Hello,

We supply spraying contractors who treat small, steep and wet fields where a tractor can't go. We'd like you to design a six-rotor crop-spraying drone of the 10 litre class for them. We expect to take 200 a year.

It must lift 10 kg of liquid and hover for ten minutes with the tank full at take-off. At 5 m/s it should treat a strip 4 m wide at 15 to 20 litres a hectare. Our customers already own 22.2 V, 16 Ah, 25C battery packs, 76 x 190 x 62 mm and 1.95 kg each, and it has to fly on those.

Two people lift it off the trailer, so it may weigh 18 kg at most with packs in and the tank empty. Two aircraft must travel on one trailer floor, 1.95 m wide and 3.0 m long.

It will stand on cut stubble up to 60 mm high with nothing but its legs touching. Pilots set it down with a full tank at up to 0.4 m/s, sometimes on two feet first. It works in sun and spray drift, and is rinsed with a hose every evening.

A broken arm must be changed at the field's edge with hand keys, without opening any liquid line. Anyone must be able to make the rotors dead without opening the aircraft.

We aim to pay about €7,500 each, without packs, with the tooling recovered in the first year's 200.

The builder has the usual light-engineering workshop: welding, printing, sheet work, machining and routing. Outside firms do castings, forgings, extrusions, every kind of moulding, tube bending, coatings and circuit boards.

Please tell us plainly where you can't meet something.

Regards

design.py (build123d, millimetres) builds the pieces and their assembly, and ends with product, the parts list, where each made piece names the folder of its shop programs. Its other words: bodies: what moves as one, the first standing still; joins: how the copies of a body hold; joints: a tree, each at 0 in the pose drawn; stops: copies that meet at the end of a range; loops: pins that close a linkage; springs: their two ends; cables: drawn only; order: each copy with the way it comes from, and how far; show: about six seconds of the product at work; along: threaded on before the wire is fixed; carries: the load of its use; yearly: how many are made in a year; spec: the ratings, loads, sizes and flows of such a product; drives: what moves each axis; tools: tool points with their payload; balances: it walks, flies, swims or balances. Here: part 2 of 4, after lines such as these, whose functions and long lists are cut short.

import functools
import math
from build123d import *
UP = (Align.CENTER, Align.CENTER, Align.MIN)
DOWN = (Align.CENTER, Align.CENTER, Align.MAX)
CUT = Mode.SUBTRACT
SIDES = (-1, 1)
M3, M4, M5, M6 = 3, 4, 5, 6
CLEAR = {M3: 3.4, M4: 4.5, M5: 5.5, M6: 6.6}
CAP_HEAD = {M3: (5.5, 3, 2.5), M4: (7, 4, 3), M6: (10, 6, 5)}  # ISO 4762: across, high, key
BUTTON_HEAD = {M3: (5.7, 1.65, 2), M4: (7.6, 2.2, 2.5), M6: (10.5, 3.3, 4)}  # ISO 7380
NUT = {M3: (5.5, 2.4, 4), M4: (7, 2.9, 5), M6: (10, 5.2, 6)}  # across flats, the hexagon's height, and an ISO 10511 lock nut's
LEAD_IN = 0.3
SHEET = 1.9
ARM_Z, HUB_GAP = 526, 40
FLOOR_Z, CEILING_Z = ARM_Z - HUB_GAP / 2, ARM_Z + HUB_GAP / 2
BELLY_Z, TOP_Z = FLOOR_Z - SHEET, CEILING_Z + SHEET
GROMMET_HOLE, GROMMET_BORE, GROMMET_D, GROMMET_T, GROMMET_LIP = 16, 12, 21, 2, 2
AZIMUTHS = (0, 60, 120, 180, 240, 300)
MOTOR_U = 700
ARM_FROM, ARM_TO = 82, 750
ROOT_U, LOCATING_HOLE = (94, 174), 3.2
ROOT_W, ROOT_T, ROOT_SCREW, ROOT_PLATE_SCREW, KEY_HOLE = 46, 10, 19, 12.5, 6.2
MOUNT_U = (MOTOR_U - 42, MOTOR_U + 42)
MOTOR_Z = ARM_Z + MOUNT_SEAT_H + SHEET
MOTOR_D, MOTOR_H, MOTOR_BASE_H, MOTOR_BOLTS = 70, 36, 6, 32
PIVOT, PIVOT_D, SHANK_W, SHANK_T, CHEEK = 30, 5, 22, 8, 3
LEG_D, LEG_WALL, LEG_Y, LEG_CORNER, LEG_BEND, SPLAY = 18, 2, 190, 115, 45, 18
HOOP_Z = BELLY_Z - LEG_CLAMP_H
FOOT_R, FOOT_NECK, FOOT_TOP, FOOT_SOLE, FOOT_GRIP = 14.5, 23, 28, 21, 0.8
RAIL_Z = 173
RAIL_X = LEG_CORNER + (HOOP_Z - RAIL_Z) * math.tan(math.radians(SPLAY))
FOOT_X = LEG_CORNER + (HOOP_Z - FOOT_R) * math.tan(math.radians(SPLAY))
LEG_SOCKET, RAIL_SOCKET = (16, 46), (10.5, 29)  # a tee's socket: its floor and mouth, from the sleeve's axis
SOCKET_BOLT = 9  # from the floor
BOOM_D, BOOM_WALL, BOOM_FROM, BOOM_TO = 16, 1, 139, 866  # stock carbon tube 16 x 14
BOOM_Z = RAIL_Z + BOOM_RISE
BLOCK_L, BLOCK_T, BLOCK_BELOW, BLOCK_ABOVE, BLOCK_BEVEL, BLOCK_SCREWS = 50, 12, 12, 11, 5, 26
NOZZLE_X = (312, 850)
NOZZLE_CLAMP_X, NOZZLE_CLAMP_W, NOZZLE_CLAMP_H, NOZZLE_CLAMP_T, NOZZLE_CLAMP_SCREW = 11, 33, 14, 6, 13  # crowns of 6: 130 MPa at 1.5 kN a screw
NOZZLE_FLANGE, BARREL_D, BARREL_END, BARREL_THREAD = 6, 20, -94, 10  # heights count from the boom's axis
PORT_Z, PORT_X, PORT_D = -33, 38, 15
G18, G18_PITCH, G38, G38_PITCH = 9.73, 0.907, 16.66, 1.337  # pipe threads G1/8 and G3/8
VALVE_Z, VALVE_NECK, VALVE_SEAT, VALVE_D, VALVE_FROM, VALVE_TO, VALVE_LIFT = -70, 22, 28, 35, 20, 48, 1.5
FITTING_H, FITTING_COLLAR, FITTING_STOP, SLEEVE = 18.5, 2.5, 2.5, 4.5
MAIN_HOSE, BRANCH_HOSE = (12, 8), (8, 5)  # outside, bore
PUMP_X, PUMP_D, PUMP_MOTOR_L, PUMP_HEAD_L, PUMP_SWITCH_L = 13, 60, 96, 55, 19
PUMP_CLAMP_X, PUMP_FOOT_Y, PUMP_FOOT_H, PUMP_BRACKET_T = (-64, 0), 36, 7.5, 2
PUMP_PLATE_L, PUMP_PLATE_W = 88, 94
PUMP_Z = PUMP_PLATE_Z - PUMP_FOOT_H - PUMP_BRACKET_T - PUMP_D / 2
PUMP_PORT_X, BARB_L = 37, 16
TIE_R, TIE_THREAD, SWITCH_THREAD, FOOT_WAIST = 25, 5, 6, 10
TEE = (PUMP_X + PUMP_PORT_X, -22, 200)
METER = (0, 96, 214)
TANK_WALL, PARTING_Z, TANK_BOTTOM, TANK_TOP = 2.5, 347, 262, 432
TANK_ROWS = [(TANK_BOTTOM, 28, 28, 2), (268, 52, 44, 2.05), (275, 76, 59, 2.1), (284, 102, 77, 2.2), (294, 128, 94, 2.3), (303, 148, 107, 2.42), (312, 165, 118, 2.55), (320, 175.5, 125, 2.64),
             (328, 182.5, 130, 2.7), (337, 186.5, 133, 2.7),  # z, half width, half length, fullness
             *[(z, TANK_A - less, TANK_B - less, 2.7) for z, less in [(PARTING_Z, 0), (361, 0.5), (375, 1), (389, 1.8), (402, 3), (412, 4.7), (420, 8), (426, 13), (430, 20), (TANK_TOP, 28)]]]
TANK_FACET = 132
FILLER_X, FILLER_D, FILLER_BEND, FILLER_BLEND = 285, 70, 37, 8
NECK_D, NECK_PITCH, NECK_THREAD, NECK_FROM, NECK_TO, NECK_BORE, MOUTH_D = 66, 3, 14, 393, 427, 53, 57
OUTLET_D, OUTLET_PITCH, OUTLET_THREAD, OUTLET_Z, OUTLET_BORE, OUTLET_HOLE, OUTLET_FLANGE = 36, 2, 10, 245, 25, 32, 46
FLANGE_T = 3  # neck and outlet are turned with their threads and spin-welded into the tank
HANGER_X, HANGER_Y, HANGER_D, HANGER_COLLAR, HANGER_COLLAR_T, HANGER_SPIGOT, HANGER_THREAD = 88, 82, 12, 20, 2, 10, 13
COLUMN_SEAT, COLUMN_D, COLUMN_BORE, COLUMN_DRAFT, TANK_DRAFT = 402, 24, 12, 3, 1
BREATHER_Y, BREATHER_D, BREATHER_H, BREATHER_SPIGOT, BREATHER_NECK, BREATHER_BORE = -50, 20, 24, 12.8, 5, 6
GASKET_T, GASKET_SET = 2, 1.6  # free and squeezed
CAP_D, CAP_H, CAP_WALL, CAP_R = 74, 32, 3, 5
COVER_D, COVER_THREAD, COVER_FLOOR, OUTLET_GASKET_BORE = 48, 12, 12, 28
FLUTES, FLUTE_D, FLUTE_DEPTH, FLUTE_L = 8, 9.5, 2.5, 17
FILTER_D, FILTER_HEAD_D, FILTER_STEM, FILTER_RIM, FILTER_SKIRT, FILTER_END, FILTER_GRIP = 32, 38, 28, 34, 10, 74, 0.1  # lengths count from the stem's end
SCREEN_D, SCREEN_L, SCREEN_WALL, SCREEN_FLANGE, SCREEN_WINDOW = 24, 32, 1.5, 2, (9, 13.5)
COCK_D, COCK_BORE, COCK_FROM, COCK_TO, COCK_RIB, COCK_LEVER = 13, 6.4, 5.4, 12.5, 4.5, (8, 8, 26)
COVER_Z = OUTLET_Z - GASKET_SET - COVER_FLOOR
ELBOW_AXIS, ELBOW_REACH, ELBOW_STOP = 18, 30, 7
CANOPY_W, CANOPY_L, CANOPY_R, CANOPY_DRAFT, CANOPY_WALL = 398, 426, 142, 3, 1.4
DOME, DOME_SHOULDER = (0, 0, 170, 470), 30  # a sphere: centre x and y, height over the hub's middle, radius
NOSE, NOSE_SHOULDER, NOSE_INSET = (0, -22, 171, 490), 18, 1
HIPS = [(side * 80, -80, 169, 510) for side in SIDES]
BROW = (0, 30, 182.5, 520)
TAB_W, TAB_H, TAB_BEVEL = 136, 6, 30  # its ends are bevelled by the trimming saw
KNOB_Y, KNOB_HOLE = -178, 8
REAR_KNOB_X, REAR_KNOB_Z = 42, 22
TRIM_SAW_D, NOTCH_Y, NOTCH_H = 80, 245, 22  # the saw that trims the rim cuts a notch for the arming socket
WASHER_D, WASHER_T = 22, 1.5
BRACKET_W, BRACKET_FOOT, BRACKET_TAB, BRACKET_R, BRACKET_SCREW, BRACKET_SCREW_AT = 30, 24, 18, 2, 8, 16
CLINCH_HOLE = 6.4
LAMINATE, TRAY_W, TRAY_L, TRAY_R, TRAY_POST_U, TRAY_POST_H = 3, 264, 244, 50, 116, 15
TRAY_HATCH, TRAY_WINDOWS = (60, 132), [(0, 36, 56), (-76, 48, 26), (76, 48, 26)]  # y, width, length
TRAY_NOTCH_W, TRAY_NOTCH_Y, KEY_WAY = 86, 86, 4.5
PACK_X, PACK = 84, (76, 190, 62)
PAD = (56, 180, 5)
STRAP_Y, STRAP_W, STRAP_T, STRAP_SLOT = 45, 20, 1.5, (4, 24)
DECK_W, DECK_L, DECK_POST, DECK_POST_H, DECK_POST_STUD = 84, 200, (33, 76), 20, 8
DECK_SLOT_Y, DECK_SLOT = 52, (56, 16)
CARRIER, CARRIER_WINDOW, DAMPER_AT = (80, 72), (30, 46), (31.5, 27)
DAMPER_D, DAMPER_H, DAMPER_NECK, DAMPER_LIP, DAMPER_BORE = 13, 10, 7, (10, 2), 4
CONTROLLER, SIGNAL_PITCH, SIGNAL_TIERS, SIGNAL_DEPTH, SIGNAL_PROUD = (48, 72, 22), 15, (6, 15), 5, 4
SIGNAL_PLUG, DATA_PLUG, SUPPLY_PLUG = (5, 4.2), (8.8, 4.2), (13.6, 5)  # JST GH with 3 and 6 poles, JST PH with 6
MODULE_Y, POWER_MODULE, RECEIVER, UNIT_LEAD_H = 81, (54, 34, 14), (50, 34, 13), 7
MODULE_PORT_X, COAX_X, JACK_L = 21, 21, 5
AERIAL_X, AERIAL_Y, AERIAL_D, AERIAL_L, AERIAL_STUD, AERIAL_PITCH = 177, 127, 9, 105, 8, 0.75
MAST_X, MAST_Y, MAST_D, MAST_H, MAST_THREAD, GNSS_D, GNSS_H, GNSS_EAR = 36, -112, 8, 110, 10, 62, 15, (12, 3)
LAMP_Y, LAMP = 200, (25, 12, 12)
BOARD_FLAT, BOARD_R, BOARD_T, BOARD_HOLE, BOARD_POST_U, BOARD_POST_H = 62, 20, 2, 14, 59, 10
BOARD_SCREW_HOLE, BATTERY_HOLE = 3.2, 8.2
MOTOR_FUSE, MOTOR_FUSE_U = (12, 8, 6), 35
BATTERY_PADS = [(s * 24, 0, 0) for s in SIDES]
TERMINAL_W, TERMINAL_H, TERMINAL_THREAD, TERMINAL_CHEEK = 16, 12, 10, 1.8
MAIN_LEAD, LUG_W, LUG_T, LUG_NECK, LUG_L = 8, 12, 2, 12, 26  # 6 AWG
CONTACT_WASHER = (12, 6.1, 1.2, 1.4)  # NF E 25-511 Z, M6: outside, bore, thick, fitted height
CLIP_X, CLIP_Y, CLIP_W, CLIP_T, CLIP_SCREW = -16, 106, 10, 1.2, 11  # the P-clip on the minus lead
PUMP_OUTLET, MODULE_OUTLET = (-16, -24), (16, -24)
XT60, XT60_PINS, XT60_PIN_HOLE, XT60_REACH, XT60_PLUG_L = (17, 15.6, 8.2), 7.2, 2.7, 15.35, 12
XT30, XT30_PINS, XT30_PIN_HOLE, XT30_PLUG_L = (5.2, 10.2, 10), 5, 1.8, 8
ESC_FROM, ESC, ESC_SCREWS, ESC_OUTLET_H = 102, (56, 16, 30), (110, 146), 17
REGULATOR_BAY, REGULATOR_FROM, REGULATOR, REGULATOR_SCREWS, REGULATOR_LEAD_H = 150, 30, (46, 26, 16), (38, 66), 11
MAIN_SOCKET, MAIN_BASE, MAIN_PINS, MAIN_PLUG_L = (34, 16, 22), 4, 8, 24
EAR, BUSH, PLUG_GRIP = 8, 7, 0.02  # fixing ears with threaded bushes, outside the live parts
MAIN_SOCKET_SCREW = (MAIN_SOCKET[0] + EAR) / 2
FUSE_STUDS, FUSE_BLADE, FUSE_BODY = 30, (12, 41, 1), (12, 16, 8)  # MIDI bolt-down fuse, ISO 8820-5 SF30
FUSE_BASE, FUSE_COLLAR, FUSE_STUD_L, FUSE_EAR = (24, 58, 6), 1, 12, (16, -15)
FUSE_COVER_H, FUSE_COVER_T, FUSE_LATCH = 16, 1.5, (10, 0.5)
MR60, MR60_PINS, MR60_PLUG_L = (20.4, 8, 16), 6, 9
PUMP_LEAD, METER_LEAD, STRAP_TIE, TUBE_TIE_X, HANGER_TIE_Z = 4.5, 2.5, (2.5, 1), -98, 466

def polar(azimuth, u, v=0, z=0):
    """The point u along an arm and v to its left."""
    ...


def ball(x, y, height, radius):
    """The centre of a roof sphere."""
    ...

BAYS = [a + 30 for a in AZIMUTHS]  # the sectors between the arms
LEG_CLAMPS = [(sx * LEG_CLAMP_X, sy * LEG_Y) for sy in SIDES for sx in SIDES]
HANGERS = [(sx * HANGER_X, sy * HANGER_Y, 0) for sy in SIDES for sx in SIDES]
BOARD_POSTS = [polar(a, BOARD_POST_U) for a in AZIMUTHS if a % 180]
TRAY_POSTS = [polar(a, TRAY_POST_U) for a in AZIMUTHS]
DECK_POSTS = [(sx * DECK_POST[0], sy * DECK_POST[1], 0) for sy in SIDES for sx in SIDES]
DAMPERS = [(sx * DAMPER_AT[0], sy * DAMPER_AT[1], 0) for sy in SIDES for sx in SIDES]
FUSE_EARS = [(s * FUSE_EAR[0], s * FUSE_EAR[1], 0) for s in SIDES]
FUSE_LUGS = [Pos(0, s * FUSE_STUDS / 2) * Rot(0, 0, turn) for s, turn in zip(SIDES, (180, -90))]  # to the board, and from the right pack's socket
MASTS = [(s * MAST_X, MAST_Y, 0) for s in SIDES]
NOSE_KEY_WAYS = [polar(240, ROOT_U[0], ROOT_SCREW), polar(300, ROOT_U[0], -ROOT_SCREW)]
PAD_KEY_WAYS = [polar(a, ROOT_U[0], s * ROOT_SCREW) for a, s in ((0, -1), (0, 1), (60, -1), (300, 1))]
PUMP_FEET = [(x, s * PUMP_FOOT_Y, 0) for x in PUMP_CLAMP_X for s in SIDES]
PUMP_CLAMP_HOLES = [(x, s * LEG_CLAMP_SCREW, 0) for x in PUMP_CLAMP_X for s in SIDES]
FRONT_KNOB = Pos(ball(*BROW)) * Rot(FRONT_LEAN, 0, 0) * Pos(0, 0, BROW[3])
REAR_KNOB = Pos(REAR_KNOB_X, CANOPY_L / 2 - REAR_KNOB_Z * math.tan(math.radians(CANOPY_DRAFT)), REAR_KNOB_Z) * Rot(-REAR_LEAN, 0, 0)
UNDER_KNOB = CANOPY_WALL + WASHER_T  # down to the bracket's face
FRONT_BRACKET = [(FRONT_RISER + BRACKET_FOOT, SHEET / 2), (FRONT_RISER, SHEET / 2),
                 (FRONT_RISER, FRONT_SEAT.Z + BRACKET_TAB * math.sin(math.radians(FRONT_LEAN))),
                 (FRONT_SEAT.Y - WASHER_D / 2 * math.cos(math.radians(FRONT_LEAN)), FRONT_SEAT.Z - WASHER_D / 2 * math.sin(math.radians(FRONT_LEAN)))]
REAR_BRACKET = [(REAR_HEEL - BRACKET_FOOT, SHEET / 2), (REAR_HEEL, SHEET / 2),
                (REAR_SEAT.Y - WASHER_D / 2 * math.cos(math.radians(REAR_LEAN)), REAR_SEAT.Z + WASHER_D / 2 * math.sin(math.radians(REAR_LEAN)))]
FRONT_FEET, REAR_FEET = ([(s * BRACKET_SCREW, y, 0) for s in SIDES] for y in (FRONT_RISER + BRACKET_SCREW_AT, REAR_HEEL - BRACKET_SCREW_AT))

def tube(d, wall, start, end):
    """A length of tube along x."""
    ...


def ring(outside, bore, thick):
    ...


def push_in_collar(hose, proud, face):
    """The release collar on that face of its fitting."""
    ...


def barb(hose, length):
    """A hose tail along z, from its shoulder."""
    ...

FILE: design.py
def make_pump_foot():
    with BuildPart() as foot:
        Cylinder(8, PUMP_FOOT_H + PUMP_BRACKET_T + 3, align=DOWN)
        fillet(foot.edges().filter_by(GeomType.CIRCLE), 1.5)
        with BuildSketch(Plane.XY.offset(-PUMP_FOOT_H)):
            Circle(9)
            Circle(FOOT_WAIST / 2, mode=CUT)
        extrude(amount=-PUMP_BRACKET_T, mode=CUT)  # it is buttoned into the pump's foot
        Cylinder(M4 / 2, PUMP_FOOT_H - 0.5, align=DOWN, mode=CUT)
    return foot.part


def make_pump_plate():
    with BuildPart() as plate:
        with BuildSketch():
            with Locations((sum(PUMP_CLAMP_X) / 2, 0)):
                RectangleRounded(PUMP_PLATE_L, PUMP_PLATE_W, 10)
            with Locations(*PUMP_FEET):
                Circle(CLEAR[M4] / 2, mode=CUT)
            with Locations(*PUMP_CLAMP_HOLES):
                Circle(CLEAR[M3] / 2, mode=CUT)
            with Locations((sum(PUMP_CLAMP_X) / 2, 0)):
                RectangleRounded(38, 60, 8, mode=CUT)
        extrude(amount=SHEET)
    return plate.part


def make_flow_meter():
    tail = barb(MAIN_HOSE, BARB_L)
    with BuildPart() as meter:
        Cylinder(17, 24)
        fillet(meter.edges().filter_by(GeomType.CIRCLE), 2)
        with Locations((0, 0, 12)):
            Box(14, 14, 6, align=UP)  # Hall sensor
        with Locations(*[Location((s * METER_BARB, 0, 0), (0, 90 * s, 0)) for s in SIDES]):
            add(tail)
            Cylinder(5.5, 8, align=DOWN)
        Cylinder(3, 100, rotation=(0, 90, 0), mode=CUT)
        Cylinder(12, 10, mode=CUT)  # impeller chamber
    return meter.part


def make_hose_tee():
    main, branch = barb(MAIN_HOSE, BARB_L), barb(BRANCH_HOSE, 12)
    with BuildPart() as tee:
        Cylinder(5.5, 16, rotation=(0, 90, 0))
        with Locations(*[Location((s * TEE_BARB, 0, 0), (0, 90 * s, 0)) for s in SIDES]):
            add(branch)
        with Locations(Location((0, -TEE_BARB, 0), (90, 0, 0))):
            add(main)
            Cylinder(5, 11, align=DOWN)
        Cylinder(1.9, 60, rotation=(0, 90, 0), mode=CUT)
        with Locations(Location((0, 2.5, 0), (90, 0, 0))):
            Cylinder(3, 40, align=UP, mode=CUT)
    return tee.part


def hose_clip(hose):
    with BuildPart() as clip:
        with BuildSketch():
            Circle(hose / 2 + 0.6)
            with Locations((hose / 2 + 1.5, 0)):
                RectangleRounded(4, 4, 1)  # the pinched ear
            Circle(hose / 2, mode=CUT)
        extrude(amount=2.5, both=True)
    return clip.part


def hose(size, radius, *corners):
    """A hose laid through its corners, with bends of one radius."""
    with BuildPart() as length:
        with BuildLine() as path:
            FilletPolyline(*corners, radius=radius)
        with BuildSketch(Plane(corners[0], z_dir=Vector(corners[1]) - Vector(corners[0]))):
            Circle(size[0] / 2)
            Circle(size[1] / 2, mode=CUT)
        sweep(path=path.wire())
    return length.part


ELBOW_Z, PORT_LEVEL = COVER_Z - ELBOW_AXIS, BOOM_Z + PORT_Z
PUMP_BARB, METER_BARB, TEE_BARB = PUMP_D / 2 + 4, 20, 11  # shoulders of the hose tails
INNER_STOP = NOZZLE_X[0] - PORT_X - FITTING_STOP


def make_tank_hose():
    return hose(MAIN_HOSE, 45, (-ELBOW_STOP - FILTER_END, 0, ELBOW_Z), (-142, 0, ELBOW_Z), (-142, *METER[1:]), (-METER_BARB, *METER[1:]))


def make_suction_hose():
    return hose(MAIN_HOSE, 35, (METER_BARB, *METER[1:]), (90, *METER[1:]), (TEE[0], 128, PUMP_Z), (TEE[0], PUMP_BARB, PUMP_Z))


def make_delivery_hose():
    return hose(MAIN_HOSE, 38, (TEE[0], -PUMP_BARB, PUMP_Z), (TEE[0], -92, PUMP_Z), (TEE[0], -92, TEE[2]), (TEE[0], TEE[1] - TEE_BARB, TEE[2]))


def under_rail(side):
    """A branch hose sags under the rail's tee and rises to its inner nozzle."""
    return [(side * 180, 0, 96), (side * 240, 0, PORT_LEVEL), (side * INNER_STOP, 0, PORT_LEVEL)]


def make_left_hose():
    return hose(BRANCH_HOSE, 30, (TEE[0] - TEE_BARB, *TEE[1:]), (10, *TEE[1:]), (-38, -58, 172), (-92, -56, 124), *under_rail(-1))


def make_right_hose():
    return hose(BRANCH_HOSE, 30, (TEE[0] + TEE_BARB, *TEE[1:]), (110, *TEE[1:]), (104, -44, 106), *under_rail(1))


def make_boom_hose():
    return tube(BRANCH_HOSE[0], (BRANCH_HOSE[0] - BRANCH_HOSE[1]) / 2, NOZZLE_X[0] + PORT_X + FITTING_STOP, NOZZLE_X[1] - PORT_X - FITTING_STOP)


# ---------------------------------------------------------------- tank

def oval(z, a, b, n):
    """A level section of the tank."""
    turns = [math.radians(90 + 15 * k) for k in range(24)]
    points = [Vector(a * math.copysign(abs(math.cos(t)) ** (2 / n), math.cos(t)), b * math.copysign(abs(math.sin(t)) ** (2 / n), math.sin(t)), z) for t in turns]
    return Face(Wire([Edge.make_spline(points, periodic=True, parameters=list(range(25)))]))


def tank_rows(wall):
    """The tank's sections, moved inward by wall."""
    rows, moved = TANK_ROWS, []
    for k, (z, a, b, n) in enumerate(rows):
        before, after = rows[max(k - 1, 0)], rows[min(k + 1, len(rows) - 1)]
        lean = math.atan2((after[1] + after[2] - before[1] - before[2]) / 2, after[0] - before[0])
        rise = 1 if z == TANK_BOTTOM else -1 if z == TANK_TOP else math.sin(lean)
        moved.append((z + wall * rise, a - wall * math.cos(lean), b - wall * math.cos(lean), n))
    return moved


def tank_body(wall):
    """The closed tank without its columns, less a skin of that thickness."""
    slope = math.tan(math.radians(TANK_DRAFT))
    with BuildPart() as form:
        loft([oval(*row) for row in tank_rows(wall)])
        with BuildSketch(Plane.YZ):
            with Locations((0, PARTING_Z + 8)):
                Polygon(*[(s * (TANK_FACET - wall - abs(z) * slope), z - 8) for s, z in [(1, -120), (1, 0), (1, 120), (-1, 120), (-1, 0), (-1, -120)]], align=None)
        extrude(amount=FILLER_X, both=True, mode=Mode.INTERSECT)  # a flat panel at nose and tail
        with BuildLine(Plane.XZ) as filler:
            FilletPolyline((HANGER_X + 30, PARTING_Z), (FILLER_X, PARTING_Z), (FILLER_X, NECK_FROM - wall), radius=FILLER_BEND)
        with BuildSketch(Plane(filler.line @ 0, x_dir=(0, 0, -1), z_dir=(1, 0, 0))):
            Circle(FILLER_D / 2 - wall)
        sweep(path=filler.line)
        fillet(form.edges(Select.NEW).filter_by_position(Axis.X, HANGER_X + 40, FILLER_X - FILLER_BEND - 20).filter_by(GeomType.BSPLINE), FILLER_BLEND + wall)
    return form.part


@functools.cache
def tank_form(wall):
    """The closed tank less a skin of that thickness."""
    body, slope, taper = tank_body(wall), *(math.tan(math.radians(draft)) for draft in (TANK_DRAFT, COLUMN_DRAFT))
    with BuildPart() as form:
        add(body)
        with BuildPart(mode=Mode.PRIVATE) as column:  # hollow columns break the slosh and take the hangers
            with BuildSketch(Plane.XZ) as section:
                Polygon((0, OUTLET_Z), (COLUMN_D / 2 + wall + (COLUMN_SEAT - OUTLET_Z) * taper, OUTLET_Z), (COLUMN_D / 2 + wall, COLUMN_SEAT + wall), (COLUMN_BORE / 2 + wall, COLUMN_SEAT + wall),
                        (COLUMN_BORE / 2 + wall + 40 * slope, COLUMN_SEAT + 40), (0, COLUMN_SEAT + 40), align=None)
                fillet(section.vertices().filter_by_position(Axis.Y, COLUMN_SEAT - 1, COLUMN_SEAT + wall + 1).sort_by(Axis.X)[-1], wall + 1)
            revolve(axis=Axis.Z)
        with Locations(*HANGERS):
            add(column.part, mode=CUT)
        fillet(form.edges(Select.NEW).filter_by_position(Axis.Z, TANK_BOTTOM, PARTING_Z), FILLER_BLEND - wall)
    return form.part


def make_tank():
    outside, room = tank_form(0), tank_form(TANK_WALL)
    with BuildPart() as tank:
        add(outside)
        add(room, mode=CUT)
        with Locations((FILLER_X, 0, NECK_FROM)):
            Hole(MOUTH_D / 2, 2 * TANK_WALL)
        with Locations(Location((0, 0, TANK_BOTTOM), (180, 0, 0))):
            Hole(OUTLET_HOLE / 2, 2 * TANK_WALL)
        with Locations((0, BREATHER_Y, TANK_TOP)):
            Hole(GROMMET_HOLE / 2, 2 * TANK_WALL)  # for the breather
    return tank.part


def make_breather_grommet():
    """From the tank's outside. The breather's spigot squeezes it against the hole."""
    bore, shank, flange = GROMMET_BORE / 2, GROMMET_HOLE / 2, GROMMET_D / 2
    with BuildPart() as grommet:
        with BuildSketch(Plane.XZ):
            Polygon((bore, GROMMET_LIP), (flange, GROMMET_LIP), (flange, 0), (shank, 0), (shank, -TANK_WALL), (shank + 0.6, -TANK_WALL),
                    (shank - 0.5, -BREATHER_NECK), (bore, -BREATHER_NECK), align=None)
        revolve(axis=Axis.Z)
    return grommet.part


def make_breather():
    """Lets out the air that the side filler would trap above 7 litres, and lets air in as the tank drains. Its float shuts against slosh."""
    neck = GROMMET_LIP + BREATHER_NECK
    with BuildPart() as breather:
        Cylinder(BREATHER_D / 2, BREATHER_H, align=UP)
        fillet(breather.edges().sort_by(Axis.Z)[-1], 4)
        Cylinder(BREATHER_SPIGOT / 2, neck, align=DOWN)
        with Locations((0, 0, -neck)):
            Cone(GROMMET_BORE / 2 - 0.5, BREATHER_SPIGOT / 2 + 0.4, 3, align=DOWN)  # barb
        with Locations((0, 0, BREATHER_H - 5)):
            Cylinder(BREATHER_BORE / 2, 2 * BREATHER_H, align=DOWN, mode=CUT)
        with Locations((0, 0, BREATHER_H - 8)):
            Cylinder(2, BREATHER_D + 2, rotation=(0, 90, 0), mode=CUT)
    return breather.part


# Spin-weld fittings: thread, its pitch and length, height over the tank's wall, flange, spigot, bore
FILLER_NECK = (NECK_D, NECK_PITCH, NECK_THREAD, NECK_TO - NECK_FROM, NECK_D, MOUTH_D, NECK_BORE)
OUTLET_BOSS = (OUTLET_D, OUTLET_PITCH, OUTLET_THREAD, TANK_BOTTOM - OUTLET_Z, OUTLET_FLANGE, OUTLET_HOLE, OUTLET_BORE)


def tank_fitting(d, pitch, threaded, height, flange, spigot, bore):
    """Its flange stands on the tank's wall at z = 0."""
    relief = d / 2 - 0.7 * pitch
    with BuildPart() as fitting:
        with BuildSketch(Plane.XZ):
            Polygon((bore / 2, -TANK_WALL), (spigot / 2, -TANK_WALL), (spigot / 2, 0), (flange / 2, 0), (flange / 2, FLANGE_T), (relief, FLANGE_T), (relief, height - threaded),
                    (d / 2, height - threaded), (d / 2, height - pitch / 2), (d / 2 - pitch / 2, height), (bore / 2, height), align=None)
        revolve(axis=Axis.Z)
    return fitting.part


def make_filler_neck():
    return tank_fitting(*FILLER_NECK)


def make_outlet_boss():
    return tank_fitting(*OUTLET_BOSS)


HANGER_L, SPIGOT_L = BELLY_Z - TANK_TOP, TANK_TOP - COLUMN_SEAT


def make_tank_hanger():
    """From the tank's top; the spigot keeps the screw from crushing the column."""
    with BuildPart() as hanger:
        with BuildSketch(Plane.XZ):
            flare = (HANGER_COLLAR - HANGER_D) / 2
            Polygon((0, -SPIGOT_L), (HANGER_SPIGOT / 2 - 0.5, -SPIGOT_L), (HANGER_SPIGOT / 2, 0.5 - SPIGOT_L), (HANGER_SPIGOT / 2, 0), (HANGER_COLLAR / 2, 0), (HANGER_COLLAR / 2, HANGER_COLLAR_T),
                    (HANGER_D / 2, HANGER_COLLAR_T + flare), (HANGER_D / 2, HANGER_L - 0.5), (HANGER_D / 2 - 0.5, HANGER_L), (0, HANGER_L), align=None)
        revolve(axis=Axis.Z)
        with Locations(Location((0, 0, -SPIGOT_L), (180, 0, 0)), (0, 0, HANGER_L)):
            Hole(M6 / 2, HANGER_THREAD)
    return hanger.part


def make_filler_cap():
    """From the underside of its lid. Its skirt is knurled."""
    with BuildPart() as cap:
        with Locations((0, 0, CAP_WALL)):
            Cylinder(CAP_D / 2, CAP_H, align=DOWN)
        fillet(cap.edges().sort_by(Axis.Z)[-1], CAP_R)
        Cylinder(NECK_D / 2, CAP_H, align=DOWN, mode=CUT)
    return cap.part


def make_cap_gasket():
    return ring(NECK_D - 0.2, NECK_BORE + 1, GASKET_T)


def make_outlet_gasket():
    return ring(OUTLET_D - 0.5, OUTLET_GASKET_BORE, GASKET_T)


def make_filter_head():
    """Along z, from the end of the stem that is pushed into the cock."""
    stem, bore, floor, mouth = (MAIN_HOSE[0] - FILTER_GRIP) / 2, MAIN_HOSE[1] / 2, FILTER_RIM - SCREEN_FLANGE, FILTER_RIM + FILTER_SKIRT
    with BuildPart() as head:
        with BuildSketch(Plane.XZ):
            Polygon((bore, 0), (stem - 0.5, 0), (stem, 0.5), (stem, FILTER_STEM), (FILTER_HEAD_D / 2, FILTER_STEM), (FILTER_HEAD_D / 2, mouth),
                    (FILTER_D / 2, mouth), (FILTER_D / 2, floor), (bore, floor), align=None)
        revolve(axis=Axis.Z)
        with Locations((0, 0, FILTER_STEM)), PolarLocations(FILTER_HEAD_D / 2 + 1, 12):
            Cylinder(2, mouth - FILTER_STEM, align=UP, mode=CUT)  # grip
    return head.part


def make_filter_screen():
    """Its flange is held between head and cup. It has 15 cm2 of mesh."""
    with BuildPart() as screen:
        with Locations((0, 0, FILTER_RIM)):
            Cylinder(FILTER_D / 2 - 0.2, SCREEN_FLANGE, align=DOWN)
            Cylinder(SCREEN_D / 2, SCREEN_L, align=UP)
        with Locations((0, 0, FILTER_RIM - SCREEN_FLANGE)):
            Cylinder(SCREEN_D / 2 - SCREEN_WALL, SCREEN_FLANGE + SCREEN_L - SCREEN_WALL, align=UP, mode=CUT)
        with Locations(*[(0, 0, FILTER_RIM + 1 + k * (SCREEN_WINDOW[1] + SCREEN_WALL)) for k in range(2)]), PolarLocations(0, 3, angular_range=180):
            Box(FILTER_D, *SCREEN_WINDOW, align=UP, mode=CUT)  # windows, which carry the mesh
    return screen.part


def make_filter_cup():
    tail = barb(MAIN_HOSE, BARB_L)
    with BuildPart() as cup:
        with BuildSketch(Plane.XZ):
            Polygon((0, FILTER_END - 6), (FILTER_D / 2 - 2, FILTER_END - 6), (FILTER_D / 2 - 2, FILTER_RIM), (FILTER_D / 2, FILTER_RIM),
                    (FILTER_D / 2, FILTER_END - 3), (0, FILTER_END - 3), align=None)
        revolve(axis=Axis.Z)
        with Locations((0, 0, FILTER_END)):
            add(tail)
        with Locations((0, 0, FILTER_RIM)):
            Cylinder(3, 2 * FILTER_END, align=UP, mode=CUT)
    return cup.part


COVER_H = COVER_FLOOR + GASKET_SET + COVER_THREAD
FLUTE_AXES = [polar(360 / FLUTES * k, (COVER_D + FLUTE_D) / 2 - FLUTE_DEPTH) for k in range(FLUTES)]


def make_outlet_cover():
    with BuildPart() as cover:
        Cylinder(COVER_D / 2, COVER_H, align=UP)
        chamfer(cover.edges().filter_by(GeomType.CIRCLE), 1)
        with Locations((0, 0, COVER_H)):
            Hole(OUTLET_D / 2, COVER_H - COVER_FLOOR)
        Hole(G38 / 2)  # G3/8 port for the elbow
        with Locations(*FLUTE_AXES):
            Cylinder(FLUTE_D / 2, FLUTE_L, align=UP, mode=CUT)  # grip for a wet glove
    return cover.part


def make_elbow_stud():
    """Push-in angle cock G3/8 for 12 mm hose: the thread points to -z, the filter's stem comes from +x."""
    with BuildPart() as stud:
        with BuildSketch():
            RegularPolygon(10, 6, major_radius=False)
        extrude(amount=6)
        Cylinder(G38 / 2, 8, align=DOWN)
        chamfer(stud.faces().sort_by(Axis.Z)[0].edges(), G38_PITCH * 0.6)
        Cylinder(5.2, 10, align=UP)  # the body swivels on this
        Cylinder(4.2, 80, mode=CUT)
    return stud.part


def make_elbow_body():
    with BuildPart() as body:
        with Locations((0, 0, 6.1)):
            Cylinder(10.5, ELBOW_AXIS - 6.1, align=UP)
        with Locations(Location((0, 0, ELBOW_AXIS), (0, 90, 0))):
            Cylinder(10.5, ELBOW_REACH - 3, align=UP)
            Sphere(10.5)
        chamfer(body.faces().sort_by(Axis.X)[-1].edges(), 0.6)
        with Locations((0, 0, 6)):
            Cylinder(5.25, 4.1, align=UP, mode=CUT)
            Cylinder(4.2, ELBOW_AXIS - 6, align=UP, mode=CUT)
        with Locations(Location((ELBOW_REACH - 3, 0, ELBOW_AXIS), (0, 90, 0))):
            Cylinder(4.2, ELBOW_REACH - 3, align=DOWN, mode=CUT)
            Cylinder(MAIN_HOSE[0] / 2 + 0.1, ELBOW_REACH - 3 - ELBOW_STOP, align=DOWN, mode=CUT)  # the filter's stem stops here
            Cylinder(MAIN_HOSE[0] / 2 + 1, 6, align=DOWN, mode=CUT)
        with Locations(Location((COCK_FROM + 0.1, 0, ELBOW_AXIS), (0, -90, 0))):
            Cylinder(COCK_D / 2 + 0.03, 2 * COCK_TO, align=UP, mode=CUT)  # the plug's seat
        with Locations(Location((0.05 - COCK_RIB, 0, ELBOW_AXIS), (0, -90, 0))):
            Cylinder(COCK_D / 2 + 0.53, 1.6, align=UP, mode=CUT)  # groove for its rib
    return body.part


def make_cock_plug():
    """It turns about the hose's axis in the elbow's body. Its lever stands upright when the cock is open, and level when it is shut."""
    with BuildPart() as plug:
        with Locations(Location((COCK_FROM, 0, ELBOW_AXIS), (0, -90, 0))):
            Cylinder(COCK_D / 2, COCK_FROM + COCK_TO, align=UP)
        with Locations(Location((-COCK_RIB, 0, ELBOW_AXIS), (0, -90, 0))):
            Cylinder(COCK_D / 2 + 0.5, 1.5, align=UP)  # rib, which keeps it in
        with Locations((-COCK_TO, 0, ELBOW_AXIS)):
            Box(*COCK_LEVER, align=(Align.MAX, Align.CENTER, Align.CENTER))
        with Locations(Location((COCK_FROM, 0, ELBOW_AXIS), (0, -90, 0))):
            Cylinder(COCK_BORE / 2, COCK_FROM + COCK_BORE / 2, align=UP, mode=CUT)
        with Locations((0, 0, ELBOW_AXIS)):
            Cylinder(COCK_BORE / 2, COCK_D, align=DOWN, mode=CUT)  # port toward the tank
    return plug.part


def make_elbow_collar():
    return push_in_collar(MAIN_HOSE[0], 3, Location((ELBOW_REACH - 3, 0, ELBOW_AXIS), (0, 90, 0)))


# ---------------------------------------------------------------- canopy

def dome(wall, inset, roof, shoulder, foot):
    """A drafted skirt from height foot up under one roof sphere, with a round shoulder."""
    less = wall + inset + foot * math.tan(math.radians(CANOPY_DRAFT))
    with BuildPart() as form:
        with BuildSketch(Plane.XY.offset(foot)):
            RectangleRounded(CANOPY_W - 2 * less, CANOPY_L - 2 * less, CANOPY_R - less)
        extrude(amount=220, taper=CANOPY_DRAFT)
        with Locations(Location(ball(*roof), (0, 90, 180))):
            Sphere(roof[3] - wall, mode=Mode.INTERSECT)
        fillet(form.faces().filter_by(GeomType.SPHERE).edges(), shoulder - wall)
    return form.part


@functools.cache
def canopy_form(wall, foot):
    """The solid canopy from height foot up, less a skin of that thickness."""
    main, raised = dome(wall, 0, DOME, DOME_SHOULDER, foot), dome(wall, NOSE_INSET, NOSE, NOSE_SHOULDER, 10)
    with BuildPart() as form:
        add(raised)
        for facet in (*HIPS, BROW):  # the nose panel's two hips and its cross crease
            with Locations(Location(ball(*facet), (0, 90, 180))):
                Sphere(facet[3] - wall, mode=Mode.INTERSECT)
        add(main)
    return form.part


def make_canopy():
    outside, room = canopy_form(0, -TAB_H), canopy_form(CANOPY_WALL, -2 * TAB_H)
    with BuildPart() as canopy:
        add(outside)
        add(room, mode=CUT)
        with BuildSketch():
            Rectangle(2 * CANOPY_W, 2 * CANOPY_L)
            with Locations((0, -CANOPY_L / 2)):
                Trapezoid(TAB_W + 20 * math.tan(math.radians(TAB_BEVEL)), 20, 90 - TAB_BEVEL, rotation=180, mode=CUT)  # the tab drops into the top plate's notch
        extrude(amount=-2 * TAB_H, mode=CUT)
        with Locations(FRONT_KNOB, REAR_KNOB):
            Cylinder(KNOB_HOLE / 2, 10, mode=CUT)
        with Locations((0, NOTCH_Y, NOTCH_H)):
            Cylinder(TRIM_SAW_D / 2, 2 * NOTCH_H, align=DOWN, mode=CUT)
    return canopy.part


def bracket(line, screws, knob):
    with BuildPart() as strip:
        with BuildSketch(Plane.YZ):
            with BuildLine():
                FilletPolyline(*line, radius=BRACKET_R + SHEET / 2)
                offset(amount=SHEET / 2, side=Side.BOTH, kind=Kind.INTERSECTION)
            make_face()
        extrude(amount=BRACKET_W / 2, both=True)
        for end, inward in ((line[0], line[1]), (line[-1], line[-2])):  # square ends
            with Locations(Plane((0, *end), x_dir=(1, 0, 0), z_dir=Vector(0, *end) - Vector(0, *inward))):
                Box(2 * BRACKET_W, 2 * SHEET, 2 * SHEET, align=UP, mode=CUT)
        with Locations(*screws):
            Cylinder(CLEAR[M3] / 2, 4 * SHEET, mode=CUT)
        with Locations(knob):
            Cylinder(CLINCH_HOLE / 2, UNDER_KNOB + 2 * SHEET, align=DOWN, mode=CUT)
    return strip.part


def make_front_bracket():
    return bracket(FRONT_BRACKET, FRONT_FEET, FRONT_KNOB)


def make_rear_bracket():
    return bracket(REAR_BRACKET, REAR_FEET, Pos(-REAR_KNOB_X, 0, 0) * REAR_KNOB)


def make_canopy_washer():
    return ring(WASHER_D, M5, WASHER_T)


def make_canopy_knob():
    with BuildPart() as knob:
        Cylinder(10, 4, align=UP)
        chamfer(knob.edges().filter_by(GeomType.CIRCLE), 0.5)
        with PolarLocations(10, 36):
            Box(0.6, 0.6, 4, rotation=(0, 0, 45), align=UP, mode=CUT)  # straight knurl
        Cylinder(M5 / 2, 10, align=DOWN)
        chamfer(knob.faces().sort_by(Axis.Z)[0].edges(), 0.5)
    return knob.part


# ---------------------------------------------------------------- batteries and electronics

def make_battery_tray():
    with BuildPart() as tray:
        with BuildSketch():
            RectangleRounded(TRAY_W, TRAY_L, TRAY_R)
            RectangleRounded(*TRAY_HATCH, 8, mode=CUT)
            with Locations((0, TRAY_L / 2)):
                RectangleRounded(TRAY_NOTCH_W, TRAY_L - 2 * TRAY_NOTCH_Y, 4, mode=CUT)  # the fuse is changed through this notch
            for y, width, length in TRAY_WINDOWS:
                with Locations(*[(s * PACK_X, y) for s in SIDES]):
                    RectangleRounded(width, length, 8, mode=CUT)
            with Locations(*[(s * PACK_X, 0) for s in SIDES]), GridLocations(PACK[0] + STRAP_SLOT[0] - 1, 2 * STRAP_Y, 2, 2):
                SlotOverall(STRAP_SLOT[1], STRAP_SLOT[0], rotation=90, mode=CUT)
            with Locations(*TRAY_POSTS, *DECK_POSTS):
                Circle(CLEAR[M3] / 2, mode=CUT)
            with Locations(*MASTS):
                Circle(CLEAR[M4] / 2, mode=CUT)
            with Locations(*NOSE_KEY_WAYS):
                Circle(KEY_WAY / 2, mode=CUT)
        extrude(amount=LAMINATE)
    return tray.part


def make_controller_deck():
    with BuildPart() as deck:
        with BuildSketch():
            RectangleRounded(DECK_W, DECK_L, 6)
            with Locations(*[(0, s * DECK_SLOT_Y) for s in SIDES]):
                RectangleRounded(*DECK_SLOT, 4, mode=CUT)
            with Locations(*DECK_POSTS):
                Circle(CLEAR[M3] / 2, mode=CUT)
            with Locations(*[(x, s * y) for x, y, _ in NOSE_KEY_WAYS for s in SIDES]):
                Circle(KEY_WAY / 2, mode=CUT)
            with Locations(*DAMPERS):
                Circle(DAMPER_NECK / 2, mode=CUT)
        extrude(amount=LAMINATE)
    return deck.part


def make_controller_carrier():
    with BuildPart() as carrier:
        with BuildSketch():
            RectangleRounded(*CARRIER, 8)
            RectangleRounded(*CARRIER_WINDOW, 6, mode=CUT)
            with Locations(*DAMPERS):
                Circle(DAMPER_NECK / 2, mode=CUT)
        extrude(amount=LAMINATE)
    return carrier.part


def make_damping_ball():
    """From the deck's top. Its two necks are buttoned through deck and carrier."""
    with BuildPart() as damper:
        Cylinder(DAMPER_D / 2, DAMPER_H, align=UP)
        fillet(damper.edges().filter_by(GeomType.CIRCLE), 2)
        with Locations(Location((0, 0, 0), (180, 0, 0)), (0, 0, DAMPER_H)):
            Cylinder(DAMPER_NECK / 2, LAMINATE, align=UP)
            with Locations((0, 0, LAMINATE)):
                Cone(DAMPER_LIP[0] / 2, DAMPER_NECK / 2 - LEAD_IN, DAMPER_LIP[1], align=UP)
        Hole(DAMPER_BORE / 2)
        with Locations((0, 0, DAMPER_H / 2)):
            Sphere(DAMPER_H / 2, mode=CUT)
    return damper.part


def make_battery_pad():
    with BuildPart() as pad:
        with BuildSketch():
            RectangleRounded(PAD[0], PAD[1], 6)
            with Locations(*[(x - PACK_X, y) for x, y, _ in PAD_KEY_WAYS]):
                Circle(KEY_HOLE / 2, mode=CUT)
        extrude(amount=PAD[2])
    return pad.part


def make_battery():
    with BuildPart() as pack:
        Box(*PACK, align=UP)
        fillet(pack.edges(), 4)
        with Locations((0, PACK[1] / 2, PACK[2] - 14)):
            Box(32, 8, 14)  # lead boot
    return pack.part


def make_battery_strap():
    """From the tray's underside, round the pack."""
    high = LAMINATE + PAD[2] + PACK[2]
    with BuildPart() as strap:
        with BuildSketch(Plane.XZ):
            with Locations((0, high / 2)):
                RectangleRounded(PACK[0] + 2 * STRAP_T, high + 2 * STRAP_T, STRAP_T + 0.4)
                RectangleRounded(PACK[0], high, 0.4, mode=CUT)
        extrude(amount=STRAP_W / 2, both=True)
        with Locations((0, 0, high + STRAP_T)):
            Box(50, STRAP_W, STRAP_T, align=UP)  # hook-and-loop overlap
    return strap.part


def case(size, corner):
    """An electronics case standing on z = 0."""
    with BuildPart() as box:
        with BuildSketch():
            RectangleRounded(size[0], size[1], corner)
        extrude(amount=size[2])
        chamfer(box.faces().sort_by(Axis.Z)[-1].edges(), 1)
    return box.part


# The controller's sockets by what they serve, as (end, tier, column); the motors by their bays
SOCKETS = {30: (1, 0, 1), 90: (1, 0, 0), 150: (1, 0, -1), 210: (-1, 0, -1), 270: (-1, 0, 0), 330: (-1, 0, 1),
           "control": (-1, 1, -1), "telemetry": (-1, 1, 0), "satellites": (-1, 1, 1), "meter": (1, 1, -1), "supply": (1, 1, 0), "lamp": (1, 1, 1)}
WIDE_PLUGS = {"telemetry": DATA_PLUG, "satellites": DATA_PLUG, "supply": SUPPLY_PLUG}
SIGNAL_SOCKETS = {name: Location((column * SIGNAL_PITCH, end * CONTROLLER[1] / 2, SIGNAL_TIERS[tier]), (-90 * end, 0, 0)) for name, (end, tier, column) in SOCKETS.items()}
PUMP_PORT = Location((-MODULE_PORT_X, -POWER_MODULE[1] / 2, UNIT_LEAD_H), (90, 0, 0))


def signal_plug(size, grip=PLUG_GRIP):
    """From the mouth of its socket; the rib keys it."""
    with BuildPart() as plug:
        with Locations((0, 0, -SIGNAL_DEPTH)):
            Box(size[0] + 2 * grip, size[1], SIGNAL_DEPTH + SIGNAL_PROUD, align=UP)
            with Locations((1, size[1] / 2, 0)):
                Box(1, 1.2, SIGNAL_DEPTH + SIGNAL_PROUD, align=UP)
    return plug.part


def make_flight_controller():
    box, plugs = case(CONTROLLER, 3), {name: signal_plug(WIDE_PLUGS.get(name, SIGNAL_PLUG), 0) for name in SOCKETS}
    with BuildPart() as controller:
        add(box)
        for name, plug in plugs.items():
            with Locations(SIGNAL_SOCKETS[name]):
                add(plug, mode=CUT)
    return controller.part


def make_power_module():
    box, plug = case(POWER_MODULE, 3), signal_plug(SIGNAL_PLUG, 0)
    with BuildPart() as module:
        add(box)
        with Locations(PUMP_PORT):
            add(plug, mode=CUT)
        with Locations((0, 0, POWER_MODULE[2])), GridLocations(5, 0, 8, 1):
            Box(2, POWER_MODULE[1] - 8, 2, align=DOWN, mode=CUT)  # cooling fins
    return module.part


def make_receiver():
    box = case(RECEIVER, 3)
    with BuildPart() as receiver:
        add(box)
        with Locations(*[Location((s * COAX_X, RECEIVER[1] / 2 - 1, UNIT_LEAD_H), (-90, 0, 0)) for s in SIDES]):
            Cylinder(2.5, JACK_L + 1, align=UP)  # MCX jacks with the aerials' plugs
    return receiver.part


def make_aerial():
    """It hangs under the hub, clear of packs and plates. Its lead leaves through the stud."""
    with BuildPart() as aerial:
        Cone(AERIAL_D / 2 - 1, AERIAL_D / 2, AERIAL_L, align=DOWN)
        fillet(aerial.edges().sort_by(Axis.Z)[0], 2)
        with BuildSketch():
            RegularPolygon(5, 6, major_radius=False)
        extrude(amount=-4)
        Cylinder(M6 / 2, AERIAL_STUD, align=UP)
    return aerial.part


def make_mast():
    with BuildPart() as mast:
        Cylinder(MAST_D / 2, MAST_H, align=UP)
        chamfer(mast.edges().filter_by(GeomType.CIRCLE), 0.5)
        with Locations(Location((0, 0, 0), (180, 0, 0))):
            Hole(M4 / 2, MAST_THREAD)
        with Locations((0, 0, MAST_H)):
            Hole(M4 / 2, MAST_THREAD)
    return mast.part


def make_satellite_receiver():
    """Its two ears stand on two masts, which set the compass square to the nose."""
    with BuildPart() as puck:
        Cylinder(GNSS_D / 2, GNSS_H, align=UP)
        fillet(puck.edges().sort_by(Axis.Z)[-1], 8)
        with BuildSketch():
            SlotCenterToCenter(2 * MAST_X, GNSS_EAR[0])
            with GridLocations(2 * MAST_X, 0, 2, 1):
                Circle(CLEAR[M4] / 2, mode=CUT)
        extrude(amount=GNSS_EAR[1])
    return puck.part


def make_status_lamp():
    box = case(LAMP, 2)
    with BuildPart() as lamp:
        add(box)
        with Locations((0, LAMP[1] / 2, LAMP[2] / 2)):
            Sphere(4)
    return lamp.part

def make_distribution_board():
    with BuildPart() as board:
        with BuildSketch() as outline:
            RegularPolygon(BOARD_FLAT, 6, major_radius=False)
            fillet(outline.vertices(), BOARD_R)
            Circle(BOARD_HOLE / 2, mode=CUT)
            with Locations(*BOARD_POSTS):
                Circle(BOARD_SCREW_HOLE / 2, mode=CUT)
            with Locations(*BATTERY_PADS):
                Circle(BATTERY_HOLE / 2, mode=CUT)
            with Locations(*[polar(bay, BOARD_FLAT - XT60_REACH, s * XT60_PINS / 2) for bay in BAYS for s in SIDES]):
                Circle(XT60_PIN_HOLE / 2, mode=CUT)
            with Locations(PUMP_OUTLET, MODULE_OUTLET), GridLocations(0, XT30_PINS, 1, 2):
                Circle(XT30_PIN_HOLE / 2, mode=CUT)
        extrude(amount=BOARD_T)
    return board.part


def make_motor_fuse():
    """It is soldered under the board by its two ends, in the plus way to one motor outlet."""
    length, width, high = MOTOR_FUSE
    with BuildPart() as fuse:
        Box(length, width, high, align=UP)
        Box(length - 6, width, 0.3, align=UP, mode=CUT)
    return fuse.part


def keyed_outline(width, height, less=0):
    """The outline of an XT connector: two cut corners set its polarity."""
    with BuildSketch() as outline:
        Rectangle(width - 2 * less, height - 2 * less)
        chamfer(outline.vertices().group_by(Axis.X)[-1], height / 4 - 0.6 * less)
    return outline.sketch


def power_socket(width, height, length):
    """Its mouth lies on z = 0, its body below."""
    mouth = keyed_outline(width, height, 0.9)
    with BuildPart() as socket:
        Box(width, height, length, align=DOWN)
        extrude(mouth, amount=-0.4 * length, mode=CUT)
    return socket.part


def power_plug(width, height, length, socket_length):
    grip, nose = keyed_outline(width, height), keyed_outline(width, height, 0.9 - PLUG_GRIP)
    with BuildPart() as plug:
        extrude(grip, amount=length)
        extrude(nose, amount=-0.4 * socket_length)
    return plug.part


def make_board_terminal():
    """From the board's top; its spigot is soldered through the board. Two cheeks keep the lug from turning."""
    with BuildPart() as terminal:
        Box(TERMINAL_W, TERMINAL_W, TERMINAL_H + TERMINAL_CHEEK, align=UP)
        chamfer(terminal.edges().filter_by(Axis.Z), 1)
        Cylinder(BATTERY_HOLE / 2 - 0.1, BOARD_T + 1, align=DOWN)
        with Locations((0, 0, TERMINAL_H)):
            Box(LUG_W + 0.3, TERMINAL_W, TERMINAL_CHEEK, align=UP, mode=CUT)
            Hole(M6 / 2, TERMINAL_THREAD)
    return terminal.part


def make_battery_lug():
    """Its lead comes from +y."""
    with BuildPart() as lug:
        with BuildSketch():
            Circle(LUG_W / 2)
            Rectangle(LUG_W, LUG_NECK + 2, align=(Align.CENTER, Align.MIN))
            Circle(CLEAR[M6] / 2, mode=CUT)
        extrude(amount=LUG_T)
        with Locations(Location((0, LUG_NECK, MAIN_LEAD / 2), (-90, 0, 0))):
            Cylinder(MAIN_LEAD / 2 + 0.5, LUG_L - LUG_NECK, align=UP)  # crimped barrel
    return lug.part


def make_main_socket():
    """Its mouth lies on z = 0; it stands on its -y face. The bushes in its ears lie 7 from the poles' cups."""
    body, (width, height, length) = power_socket(*MAIN_SOCKET), MAIN_SOCKET
    foot = Plane((0, -height / 2 - MAIN_BASE, -length / 2), x_dir=(1, 0, 0), z_dir=(0, 1, 0))
    with BuildPart() as socket:
        add(body)
        with Locations(foot):
            Box(width, length, MAIN_BASE, align=UP)
        with BuildSketch(foot):
            SlotCenterToCenter(2 * MAIN_SOCKET_SCREW, EAR)
            Rectangle(width - 1, 2 * EAR, mode=CUT)
        extrude(amount=EAR)
        with Locations(foot), GridLocations(2 * MAIN_SOCKET_SCREW, 0, 2, 1):
            Cylinder(M3 / 2, BUSH, align=UP, mode=CUT)
    return socket.part


def make_arming_plug():
    """Closes the series link of the packs. It stands outside the canopy, goes in last and is pulled first, by its loop."""
    body = power_plug(*MAIN_SOCKET[:2], MAIN_PLUG_L, MAIN_SOCKET[2])
    with BuildPart() as plug:
        add(body)
        with BuildSketch(Plane.XZ):
            with Locations((0, MAIN_PLUG_L + 10)):
                RectangleRounded(MAIN_SOCKET[0] - 2, 28, 10)
                RectangleRounded(MAIN_SOCKET[0] - 10, 20, 6, mode=CUT)
        extrude(amount=3, both=True)
    return plug.part


def fuse_latches():
    """The section of the cover's two latches, from the base's top."""
    outer, inner, low, barb = FUSE_BASE[0] / 2, FUSE_BASE[0] / 2 - FUSE_COVER_T, 1 - FUSE_BASE[2], FUSE_LATCH[1]
    with BuildSketch(Plane.XZ) as latches:
        Polygon((inner, 0), (inner, low + 1.5), (inner - barb, low + 1.5), (inner, low), (outer, low), (outer, 0), align=None)
        mirror(about=Plane.YZ)
    return latches.sketch


def make_fuse_holder():
    """From its top face. The lugs lie on the steel collars of two moulded-in studs, and the fuse on the lugs, so that it is changed without lifting a lead."""
    latches = fuse_latches()
    with BuildPart() as holder:
        with BuildSketch():
            RectangleRounded(*FUSE_BASE[:2], 3)
            with Locations(*[(x - math.copysign(EAR / 2, x), y) for x, y, _ in FUSE_EARS]):
                SlotCenterToCenter(EAR, EAR)
            with Locations(*FUSE_EARS):
                Circle(M3 / 2, mode=CUT)
        extrude(amount=-FUSE_BASE[2])
        Box(FUSE_BODY[0] + 1, FUSE_BODY[1] + 1, 2 * FUSE_COLLAR, mode=CUT)
        extrude(latches, amount=FUSE_LATCH[0] / 2 + 0.2, both=True, mode=CUT)
        with Locations(*FUSE_LUGS):
            Cylinder(LUG_W / 2, FUSE_COLLAR, align=UP)
            Cylinder(M6 / 2, FUSE_STUD_L, align=UP)
    return holder.part


def make_main_fuse():
    with BuildPart() as fuse:
        with BuildSketch():
            RectangleRounded(*FUSE_BLADE[:2], 3)
            with Locations(*FUSE_LUGS):
                Circle(CLEAR[M6] / 2, mode=CUT)
        extrude(amount=FUSE_BLADE[2])
        with Locations((0, 0, FUSE_BLADE[2] / 2)):
            Box(*FUSE_BODY)
    return fuse.part


def make_fuse_cover():
    """From the base's top. The lugs leave through two gates."""
    box, latches = case((*FUSE_BASE[:2], FUSE_COVER_H), 3), fuse_latches()
    with BuildPart() as cover:
        add(box)
        with BuildSketch():
            RectangleRounded(FUSE_BASE[0] - 2 * FUSE_COVER_T, FUSE_BASE[1] - 2 * FUSE_COVER_T, 3 - FUSE_COVER_T)
        extrude(amount=FUSE_COVER_H - FUSE_COVER_T, mode=CUT)
        with Locations(*FUSE_LUGS):
            Box(LUG_W + 0.6, LUG_L, MAIN_LEAD + 2, align=(Align.CENTER, Align.MIN, Align.MIN), mode=CUT)
        extrude(latches, amount=FUSE_LATCH[0] / 2, both=True)
    return cover.part


def make_lead_clip():
    """The lead runs along y over the origin; the screw draws the loop shut on it."""
    with BuildPart() as clip:
        with BuildSketch(Plane.XZ):
            Rectangle(CLIP_SCREW + CLIP_W / 2, 2 * CLIP_T, align=(Align.MAX, Align.MIN))
            with Locations((0, CLIP_T + MAIN_LEAD / 2)):
                Circle(MAIN_LEAD / 2 + CLIP_T)
                Circle(MAIN_LEAD / 2, mode=CUT)
        extrude(amount=CLIP_W / 2, both=True)
        with Locations((-CLIP_SCREW, 0, 0)):
            Hole(CLEAR[M3] / 2)
    return clip.part


ESC_OUTLET = Location(Plane((ESC[0], 0, ESC_OUTLET_H), x_dir=(0, 0, 1), z_dir=(1, 0, 0)))
REGULATOR_OUTLET = Location(Plane((REGULATOR[0], 0, REGULATOR_LEAD_H), x_dir=(0, 1, 0), z_dir=(1, 0, 0)))


def make_speed_controller():
    """It stands on edge, with its supply leads at x = 0 and the motor's socket potted into its outer end."""
    mouth = ESC_OUTLET * keyed_outline(*MR60[:2], 0.9)
    with BuildPart() as esc:
        Box(*ESC, align=(Align.MIN, Align.CENTER, Align.MIN))
        fillet(esc.edges().filter_by(Axis.Z), 2)
        with Locations(*[(ESC[0] / 2, s * ESC[1] / 2, z) for s in SIDES for z in range(9, ESC[2] - 2, 4)]):
            Box(ESC[0] - 8, 4, 2, mode=CUT)  # cooling fins
        with Locations(*[(u - ESC_FROM, 0, 0) for u in ESC_SCREWS]):
            Cylinder(M3 / 2, BUSH, align=UP, mode=CUT)
        extrude(mouth, amount=0.4 * MR60[2], dir=(-1, 0, 0), mode=CUT)
    return esc.part


def make_pump_regulator():
    """It hangs under the hub in the rotors' wash, with its leads at x = 0 and the pump's socket potted into its outer end."""
    mouth = REGULATOR_OUTLET * keyed_outline(XT30[1], XT30[0], 0.9)
    with BuildPart() as regulator:
        Box(*REGULATOR, align=(Align.MIN, Align.CENTER, Align.MIN))
        fillet(regulator.edges().filter_by(Axis.Z), 2)
        with Locations((REGULATOR[0] / 2, 0, REGULATOR[2])), GridLocations(4, 0, 8, 1):
            Box(2, REGULATOR[1], 3, align=DOWN, mode=CUT)  # cooling fins
        with Locations(*[(u - REGULATOR_FROM, 0, 0) for u in REGULATOR_SCREWS]):
            Cylinder(M3 / 2, BUSH, align=UP, mode=CUT)
        extrude(mouth, amount=0.4 * XT30[2], dir=(-1, 0, 0), mode=CUT)
    return regulator.part


# ---------------------------------------------------------------- standard parts

@functools.cache
def screw(d, length, heads="cap"):
    across, high, key = (CAP_HEAD if heads == "cap" else BUTTON_HEAD)[d]
    with BuildPart() as part:
        Cylinder(across / 2, high, align=UP)
        if heads == "cap":
            chamfer(part.edges().sort_by(Axis.Z)[-1], 0.08 * d)
        else:
            fillet(part.edges().sort_by(Axis.Z)[-1], 0.8 * high)
        with BuildSketch(Plane.XY.offset(high)):
            RegularPolygon(key / 2, 6, major_radius=False)
        extrude(amount=-0.55 * high, mode=CUT)
        Cylinder(d / 2, length, align=DOWN)
        chamfer(part.edges().sort_by(Axis.Z)[0], 0.12 * d)
    return part.part


def button(d, length):
    return screw(d, length, "button")


def hexagon_nut(d, high):
    with BuildPart() as nut:
        with BuildSketch():
            RegularPolygon(NUT[d][0] / 2, 6, major_radius=False)
        extrude(amount=high)
        Hole(d / 2)
    return nut.part


def lock_nut(d):
    across, hexagon, high = NUT[d]
    body = hexagon_nut(d, hexagon)
    with BuildPart() as nut:
        add(body)
        Cylinder(across / 2 - 0.15, high, align=UP)
        chamfer(nut.edges().sort_by(Axis.Z)[-1], 0.4)
        Hole(d / 2)
    return nut.part


def make_aerial_nut():
    return hexagon_nut(M6, 3.2)


def make_contact_washer():
    """As it sits under 4 kN; free, it stands 1.8 high."""
    outside, bore, thick, high = CONTACT_WASHER
    with BuildPart() as washer:
        with BuildSketch(Plane.XZ):
            Polygon((outside / 2, 0), (outside / 2, thick), (bore / 2, high), (bore / 2, high - thick), align=None)
        revolve(axis=Axis.Z)
    return washer.part


def cable_tie(rod, wire):
    """Drawn round a rod along z and a wire that lies against its +x side."""
    reach, (width, thick) = (rod + wire) / 2, STRAP_TIE
    touch = math.degrees(math.acos((rod - wire) / (rod + wire)))
    with BuildPart() as tie:
        with BuildSketch():
            for grow, mode in ((thick, Mode.ADD), (0, CUT)):
                with BuildLine():
                    large = CenterArc((0, 0), rod / 2 + grow, touch, 360 - 2 * touch)
                    small = CenterArc((reach, 0), wire / 2 + grow, -touch, 2 * touch)
                    Line(large @ 1, small @ 0)
                    Line(small @ 1, large @ 0)
                make_face(mode=mode)
        extrude(amount=width / 2, both=True)
        with Locations((-rod / 2 - thick / 2, 0, 0)):
            Box(3.6, 5, 4.7, align=(Align.MAX, Align.CENTER, Align.CENTER))  # head
    return tie.part


def make_clinch_nut():
    with BuildPart() as nut:
        Cylinder(8.7 / 2, 2, align=UP)
        Cylinder(CLINCH_HOLE / 2, 0.9, align=DOWN)
        Hole(M5 / 2)
    return nut.part


def standoff(length):
    with BuildPart() as post:
        with BuildSketch():
            RegularPolygon(5.5 / 2, 6, major_radius=False, rotation=30)
        extrude(amount=length)
        Hole(M3 / 2)
    return post.part


def make_deck_post():
    """Its stud passes through the tray into the post below."""
    with BuildPart() as post:
        with BuildSketch():
            RegularPolygon(NUT[M3][0] / 2, 6, major_radius=False, rotation=30)
        extrude(amount=DECK_POST_H)
        Cylinder(M3 / 2, DECK_POST_STUD, align=DOWN)
        with Locations((0, 0, DECK_POST_H)):
            Hole(M3 / 2, DECK_POST_H / 2)
    return post.part


def make_grommet():
    with BuildPart() as grommet:
        with Locations((0, 0, GROMMET_LIP / 2), (0, 0, -GROMMET_T - GROMMET_LIP / 2)):
            Cylinder(GROMMET_D / 2, GROMMET_LIP)
        fillet(grommet.edges().filter_by(GeomType.CIRCLE), 0.4 * GROMMET_LIP)
        Cylinder(GROMMET_HOLE / 2, GROMMET_T, align=DOWN)
        Hole(GROMMET_BORE / 2)
    return grommet.part


# ---------------------------------------------------------------- where the copies stand

FLIP = Rot(180, 0, 0)
ALONG_X, ALONG_Y = Rot(0, 90, 0), Rot(-90, 0, 0)  # turn a piece's z to +x and to +y


def level(z, points):
    return [Pos(x, y, z) for x, y, _ in points]


def under(z, points):
    return [place * FLIP for place in level(z, points)]


ARMS = [Rot(0, 0, a) * Pos(0, 0, ARM_Z) for a in AZIMUTHS]
ROOTS = [arm * Pos(u, 0, 0) for arm in ARMS for u in ROOT_U]
MOUNTS = [arm * Pos(u, 0, 0) for arm in ARMS for u in MOUNT_U]
MOTORS = [Rot(0, 0, a) * Pos(MOTOR_U, 0, MOTOR_Z) for a in AZIMUTHS]
ARM_MOUTHS = [arm * Pos(ARM_FROM, 0, 0) * Rot(0, -90, 0) for arm in ARMS] + [arm * Pos(ARM_TO, 0, 0) * ALONG_X * Rot(0, 0, 90) for arm in ARMS]
SPEED_CONTROLLERS = [Rot(0, 0, a) * Pos(ESC_FROM, 0, FLOOR_Z) for a in BAYS]
MR60_MOUTHS = [place * ESC_OUTLET for place in SPEED_CONTROLLERS]
REGULATOR_SEAT = Rot(0, 0, REGULATOR_BAY) * Pos(REGULATOR_FROM, 0, BELLY_Z) * FLIP
PROPS = [motor * Pos(0, 0, MOTOR_H) for motor in MOTORS]
BLADES = [[prop * Pos(0, s * PIVOT, CHEEK + 0.1 + SHANK_T / 2) * Rot(0, 0, 180) for s in SIDES] for prop in PROPS]  # folded back over the arms
HOOP_CLAMPS = [Pos(x, y, HOOP_Z) for x, y in LEG_CLAMPS]
PUMP_CLAMPS = [Pos(x, 0, RAIL_Z) for x in PUMP_CLAMP_X]
LEG_TEES = [Location(Plane((sx * RAIL_X, sy * LEG_Y, RAIL_Z), x_dir=(sx * math.sin(math.radians(SPLAY)), 0, -math.cos(math.radians(SPLAY))), z_dir=(0, sy, 0))) * Rot(-90, 0, 0) for sx in SIDES for sy in SIDES]
RAIL_TEES = [Pos(s * RAIL_X, 0, RAIL_Z) * Rot(0, 0, 90 * s) for s in SIDES]
TEE_BOLTS = [tee * Pos(0, socket[0] + SOCKET_BOLT, 0) for tees, socket in ((LEG_TEES, LEG_SOCKET), (RAIL_TEES, RAIL_SOCKET)) for tee in tees]
TEE_BOLTS = [bolt * FLIP if bolt.z_axis.direction.Z < 0 else bolt for bolt in TEE_BOLTS]  # heads upward
FEET = [Pos(sx * FOOT_X, sy * LEG_Y, FOOT_R) * Rot(0, -sx * SPLAY, 0) for sy in SIDES for sx in SIDES]
BLOCKS = [Pos(s * (BOOM_FROM + BLOCK_L / 2), 0, RAIL_Z) for s in SIDES]
BLOCK_FRONT, BLOCK_REAR = Location(Plane((0, 0, 0), x_dir=(-1, 0, 0), z_dir=(0, 1, 0))), Location(Plane((0, 0, 0), x_dir=(1, 0, 0), z_dir=(0, -1, 0)))
BOOMS = [Rot(0, 0, 180) * Pos(0, 0, BOOM_Z), Pos(0, 0, BOOM_Z)]
BOOM_ENDS = [boom * Pos(x, 0, 0) * Rot(0, 90 * s, 0) for boom in BOOMS for s, x in zip(SIDES, (BOOM_FROM, BOOM_TO))]
NOZZLES = [boom * Pos(x, 0, 0) * Rot(0, 0, 180) for x in NOZZLE_X for boom in BOOMS]  # inner left and right, then outer
NOZZLE_CLAMPS = [nozzle * Pos(s * NOZZLE_CLAMP_X, 0, 0) for nozzle in NOZZLES for s in SIDES]
FLANGE_SEATS = [clamp * Pos(0, s * NOZZLE_CLAMP_SCREW, -NOZZLE_CLAMP_H - NOZZLE_FLANGE) * FLIP for clamp in NOZZLE_CLAMPS for s in SIDES]
PORTS = [nozzle * Pos(PORT_X, 0, PORT_Z) * ALONG_X for nozzle in NOZZLES] + [nozzle * Rot(0, 0, 180) * Pos(PORT_X, 0, PORT_Z) * ALONG_X for nozzle in NOZZLES[:2]]
VALVES = [nozzle * Pos(VALVE_SEAT, 0, VALVE_Z) * ALONG_X for nozzle in NOZZLES]
BARRELS = [nozzle * Pos(0, 0, BARREL_END) for nozzle in NOZZLES]
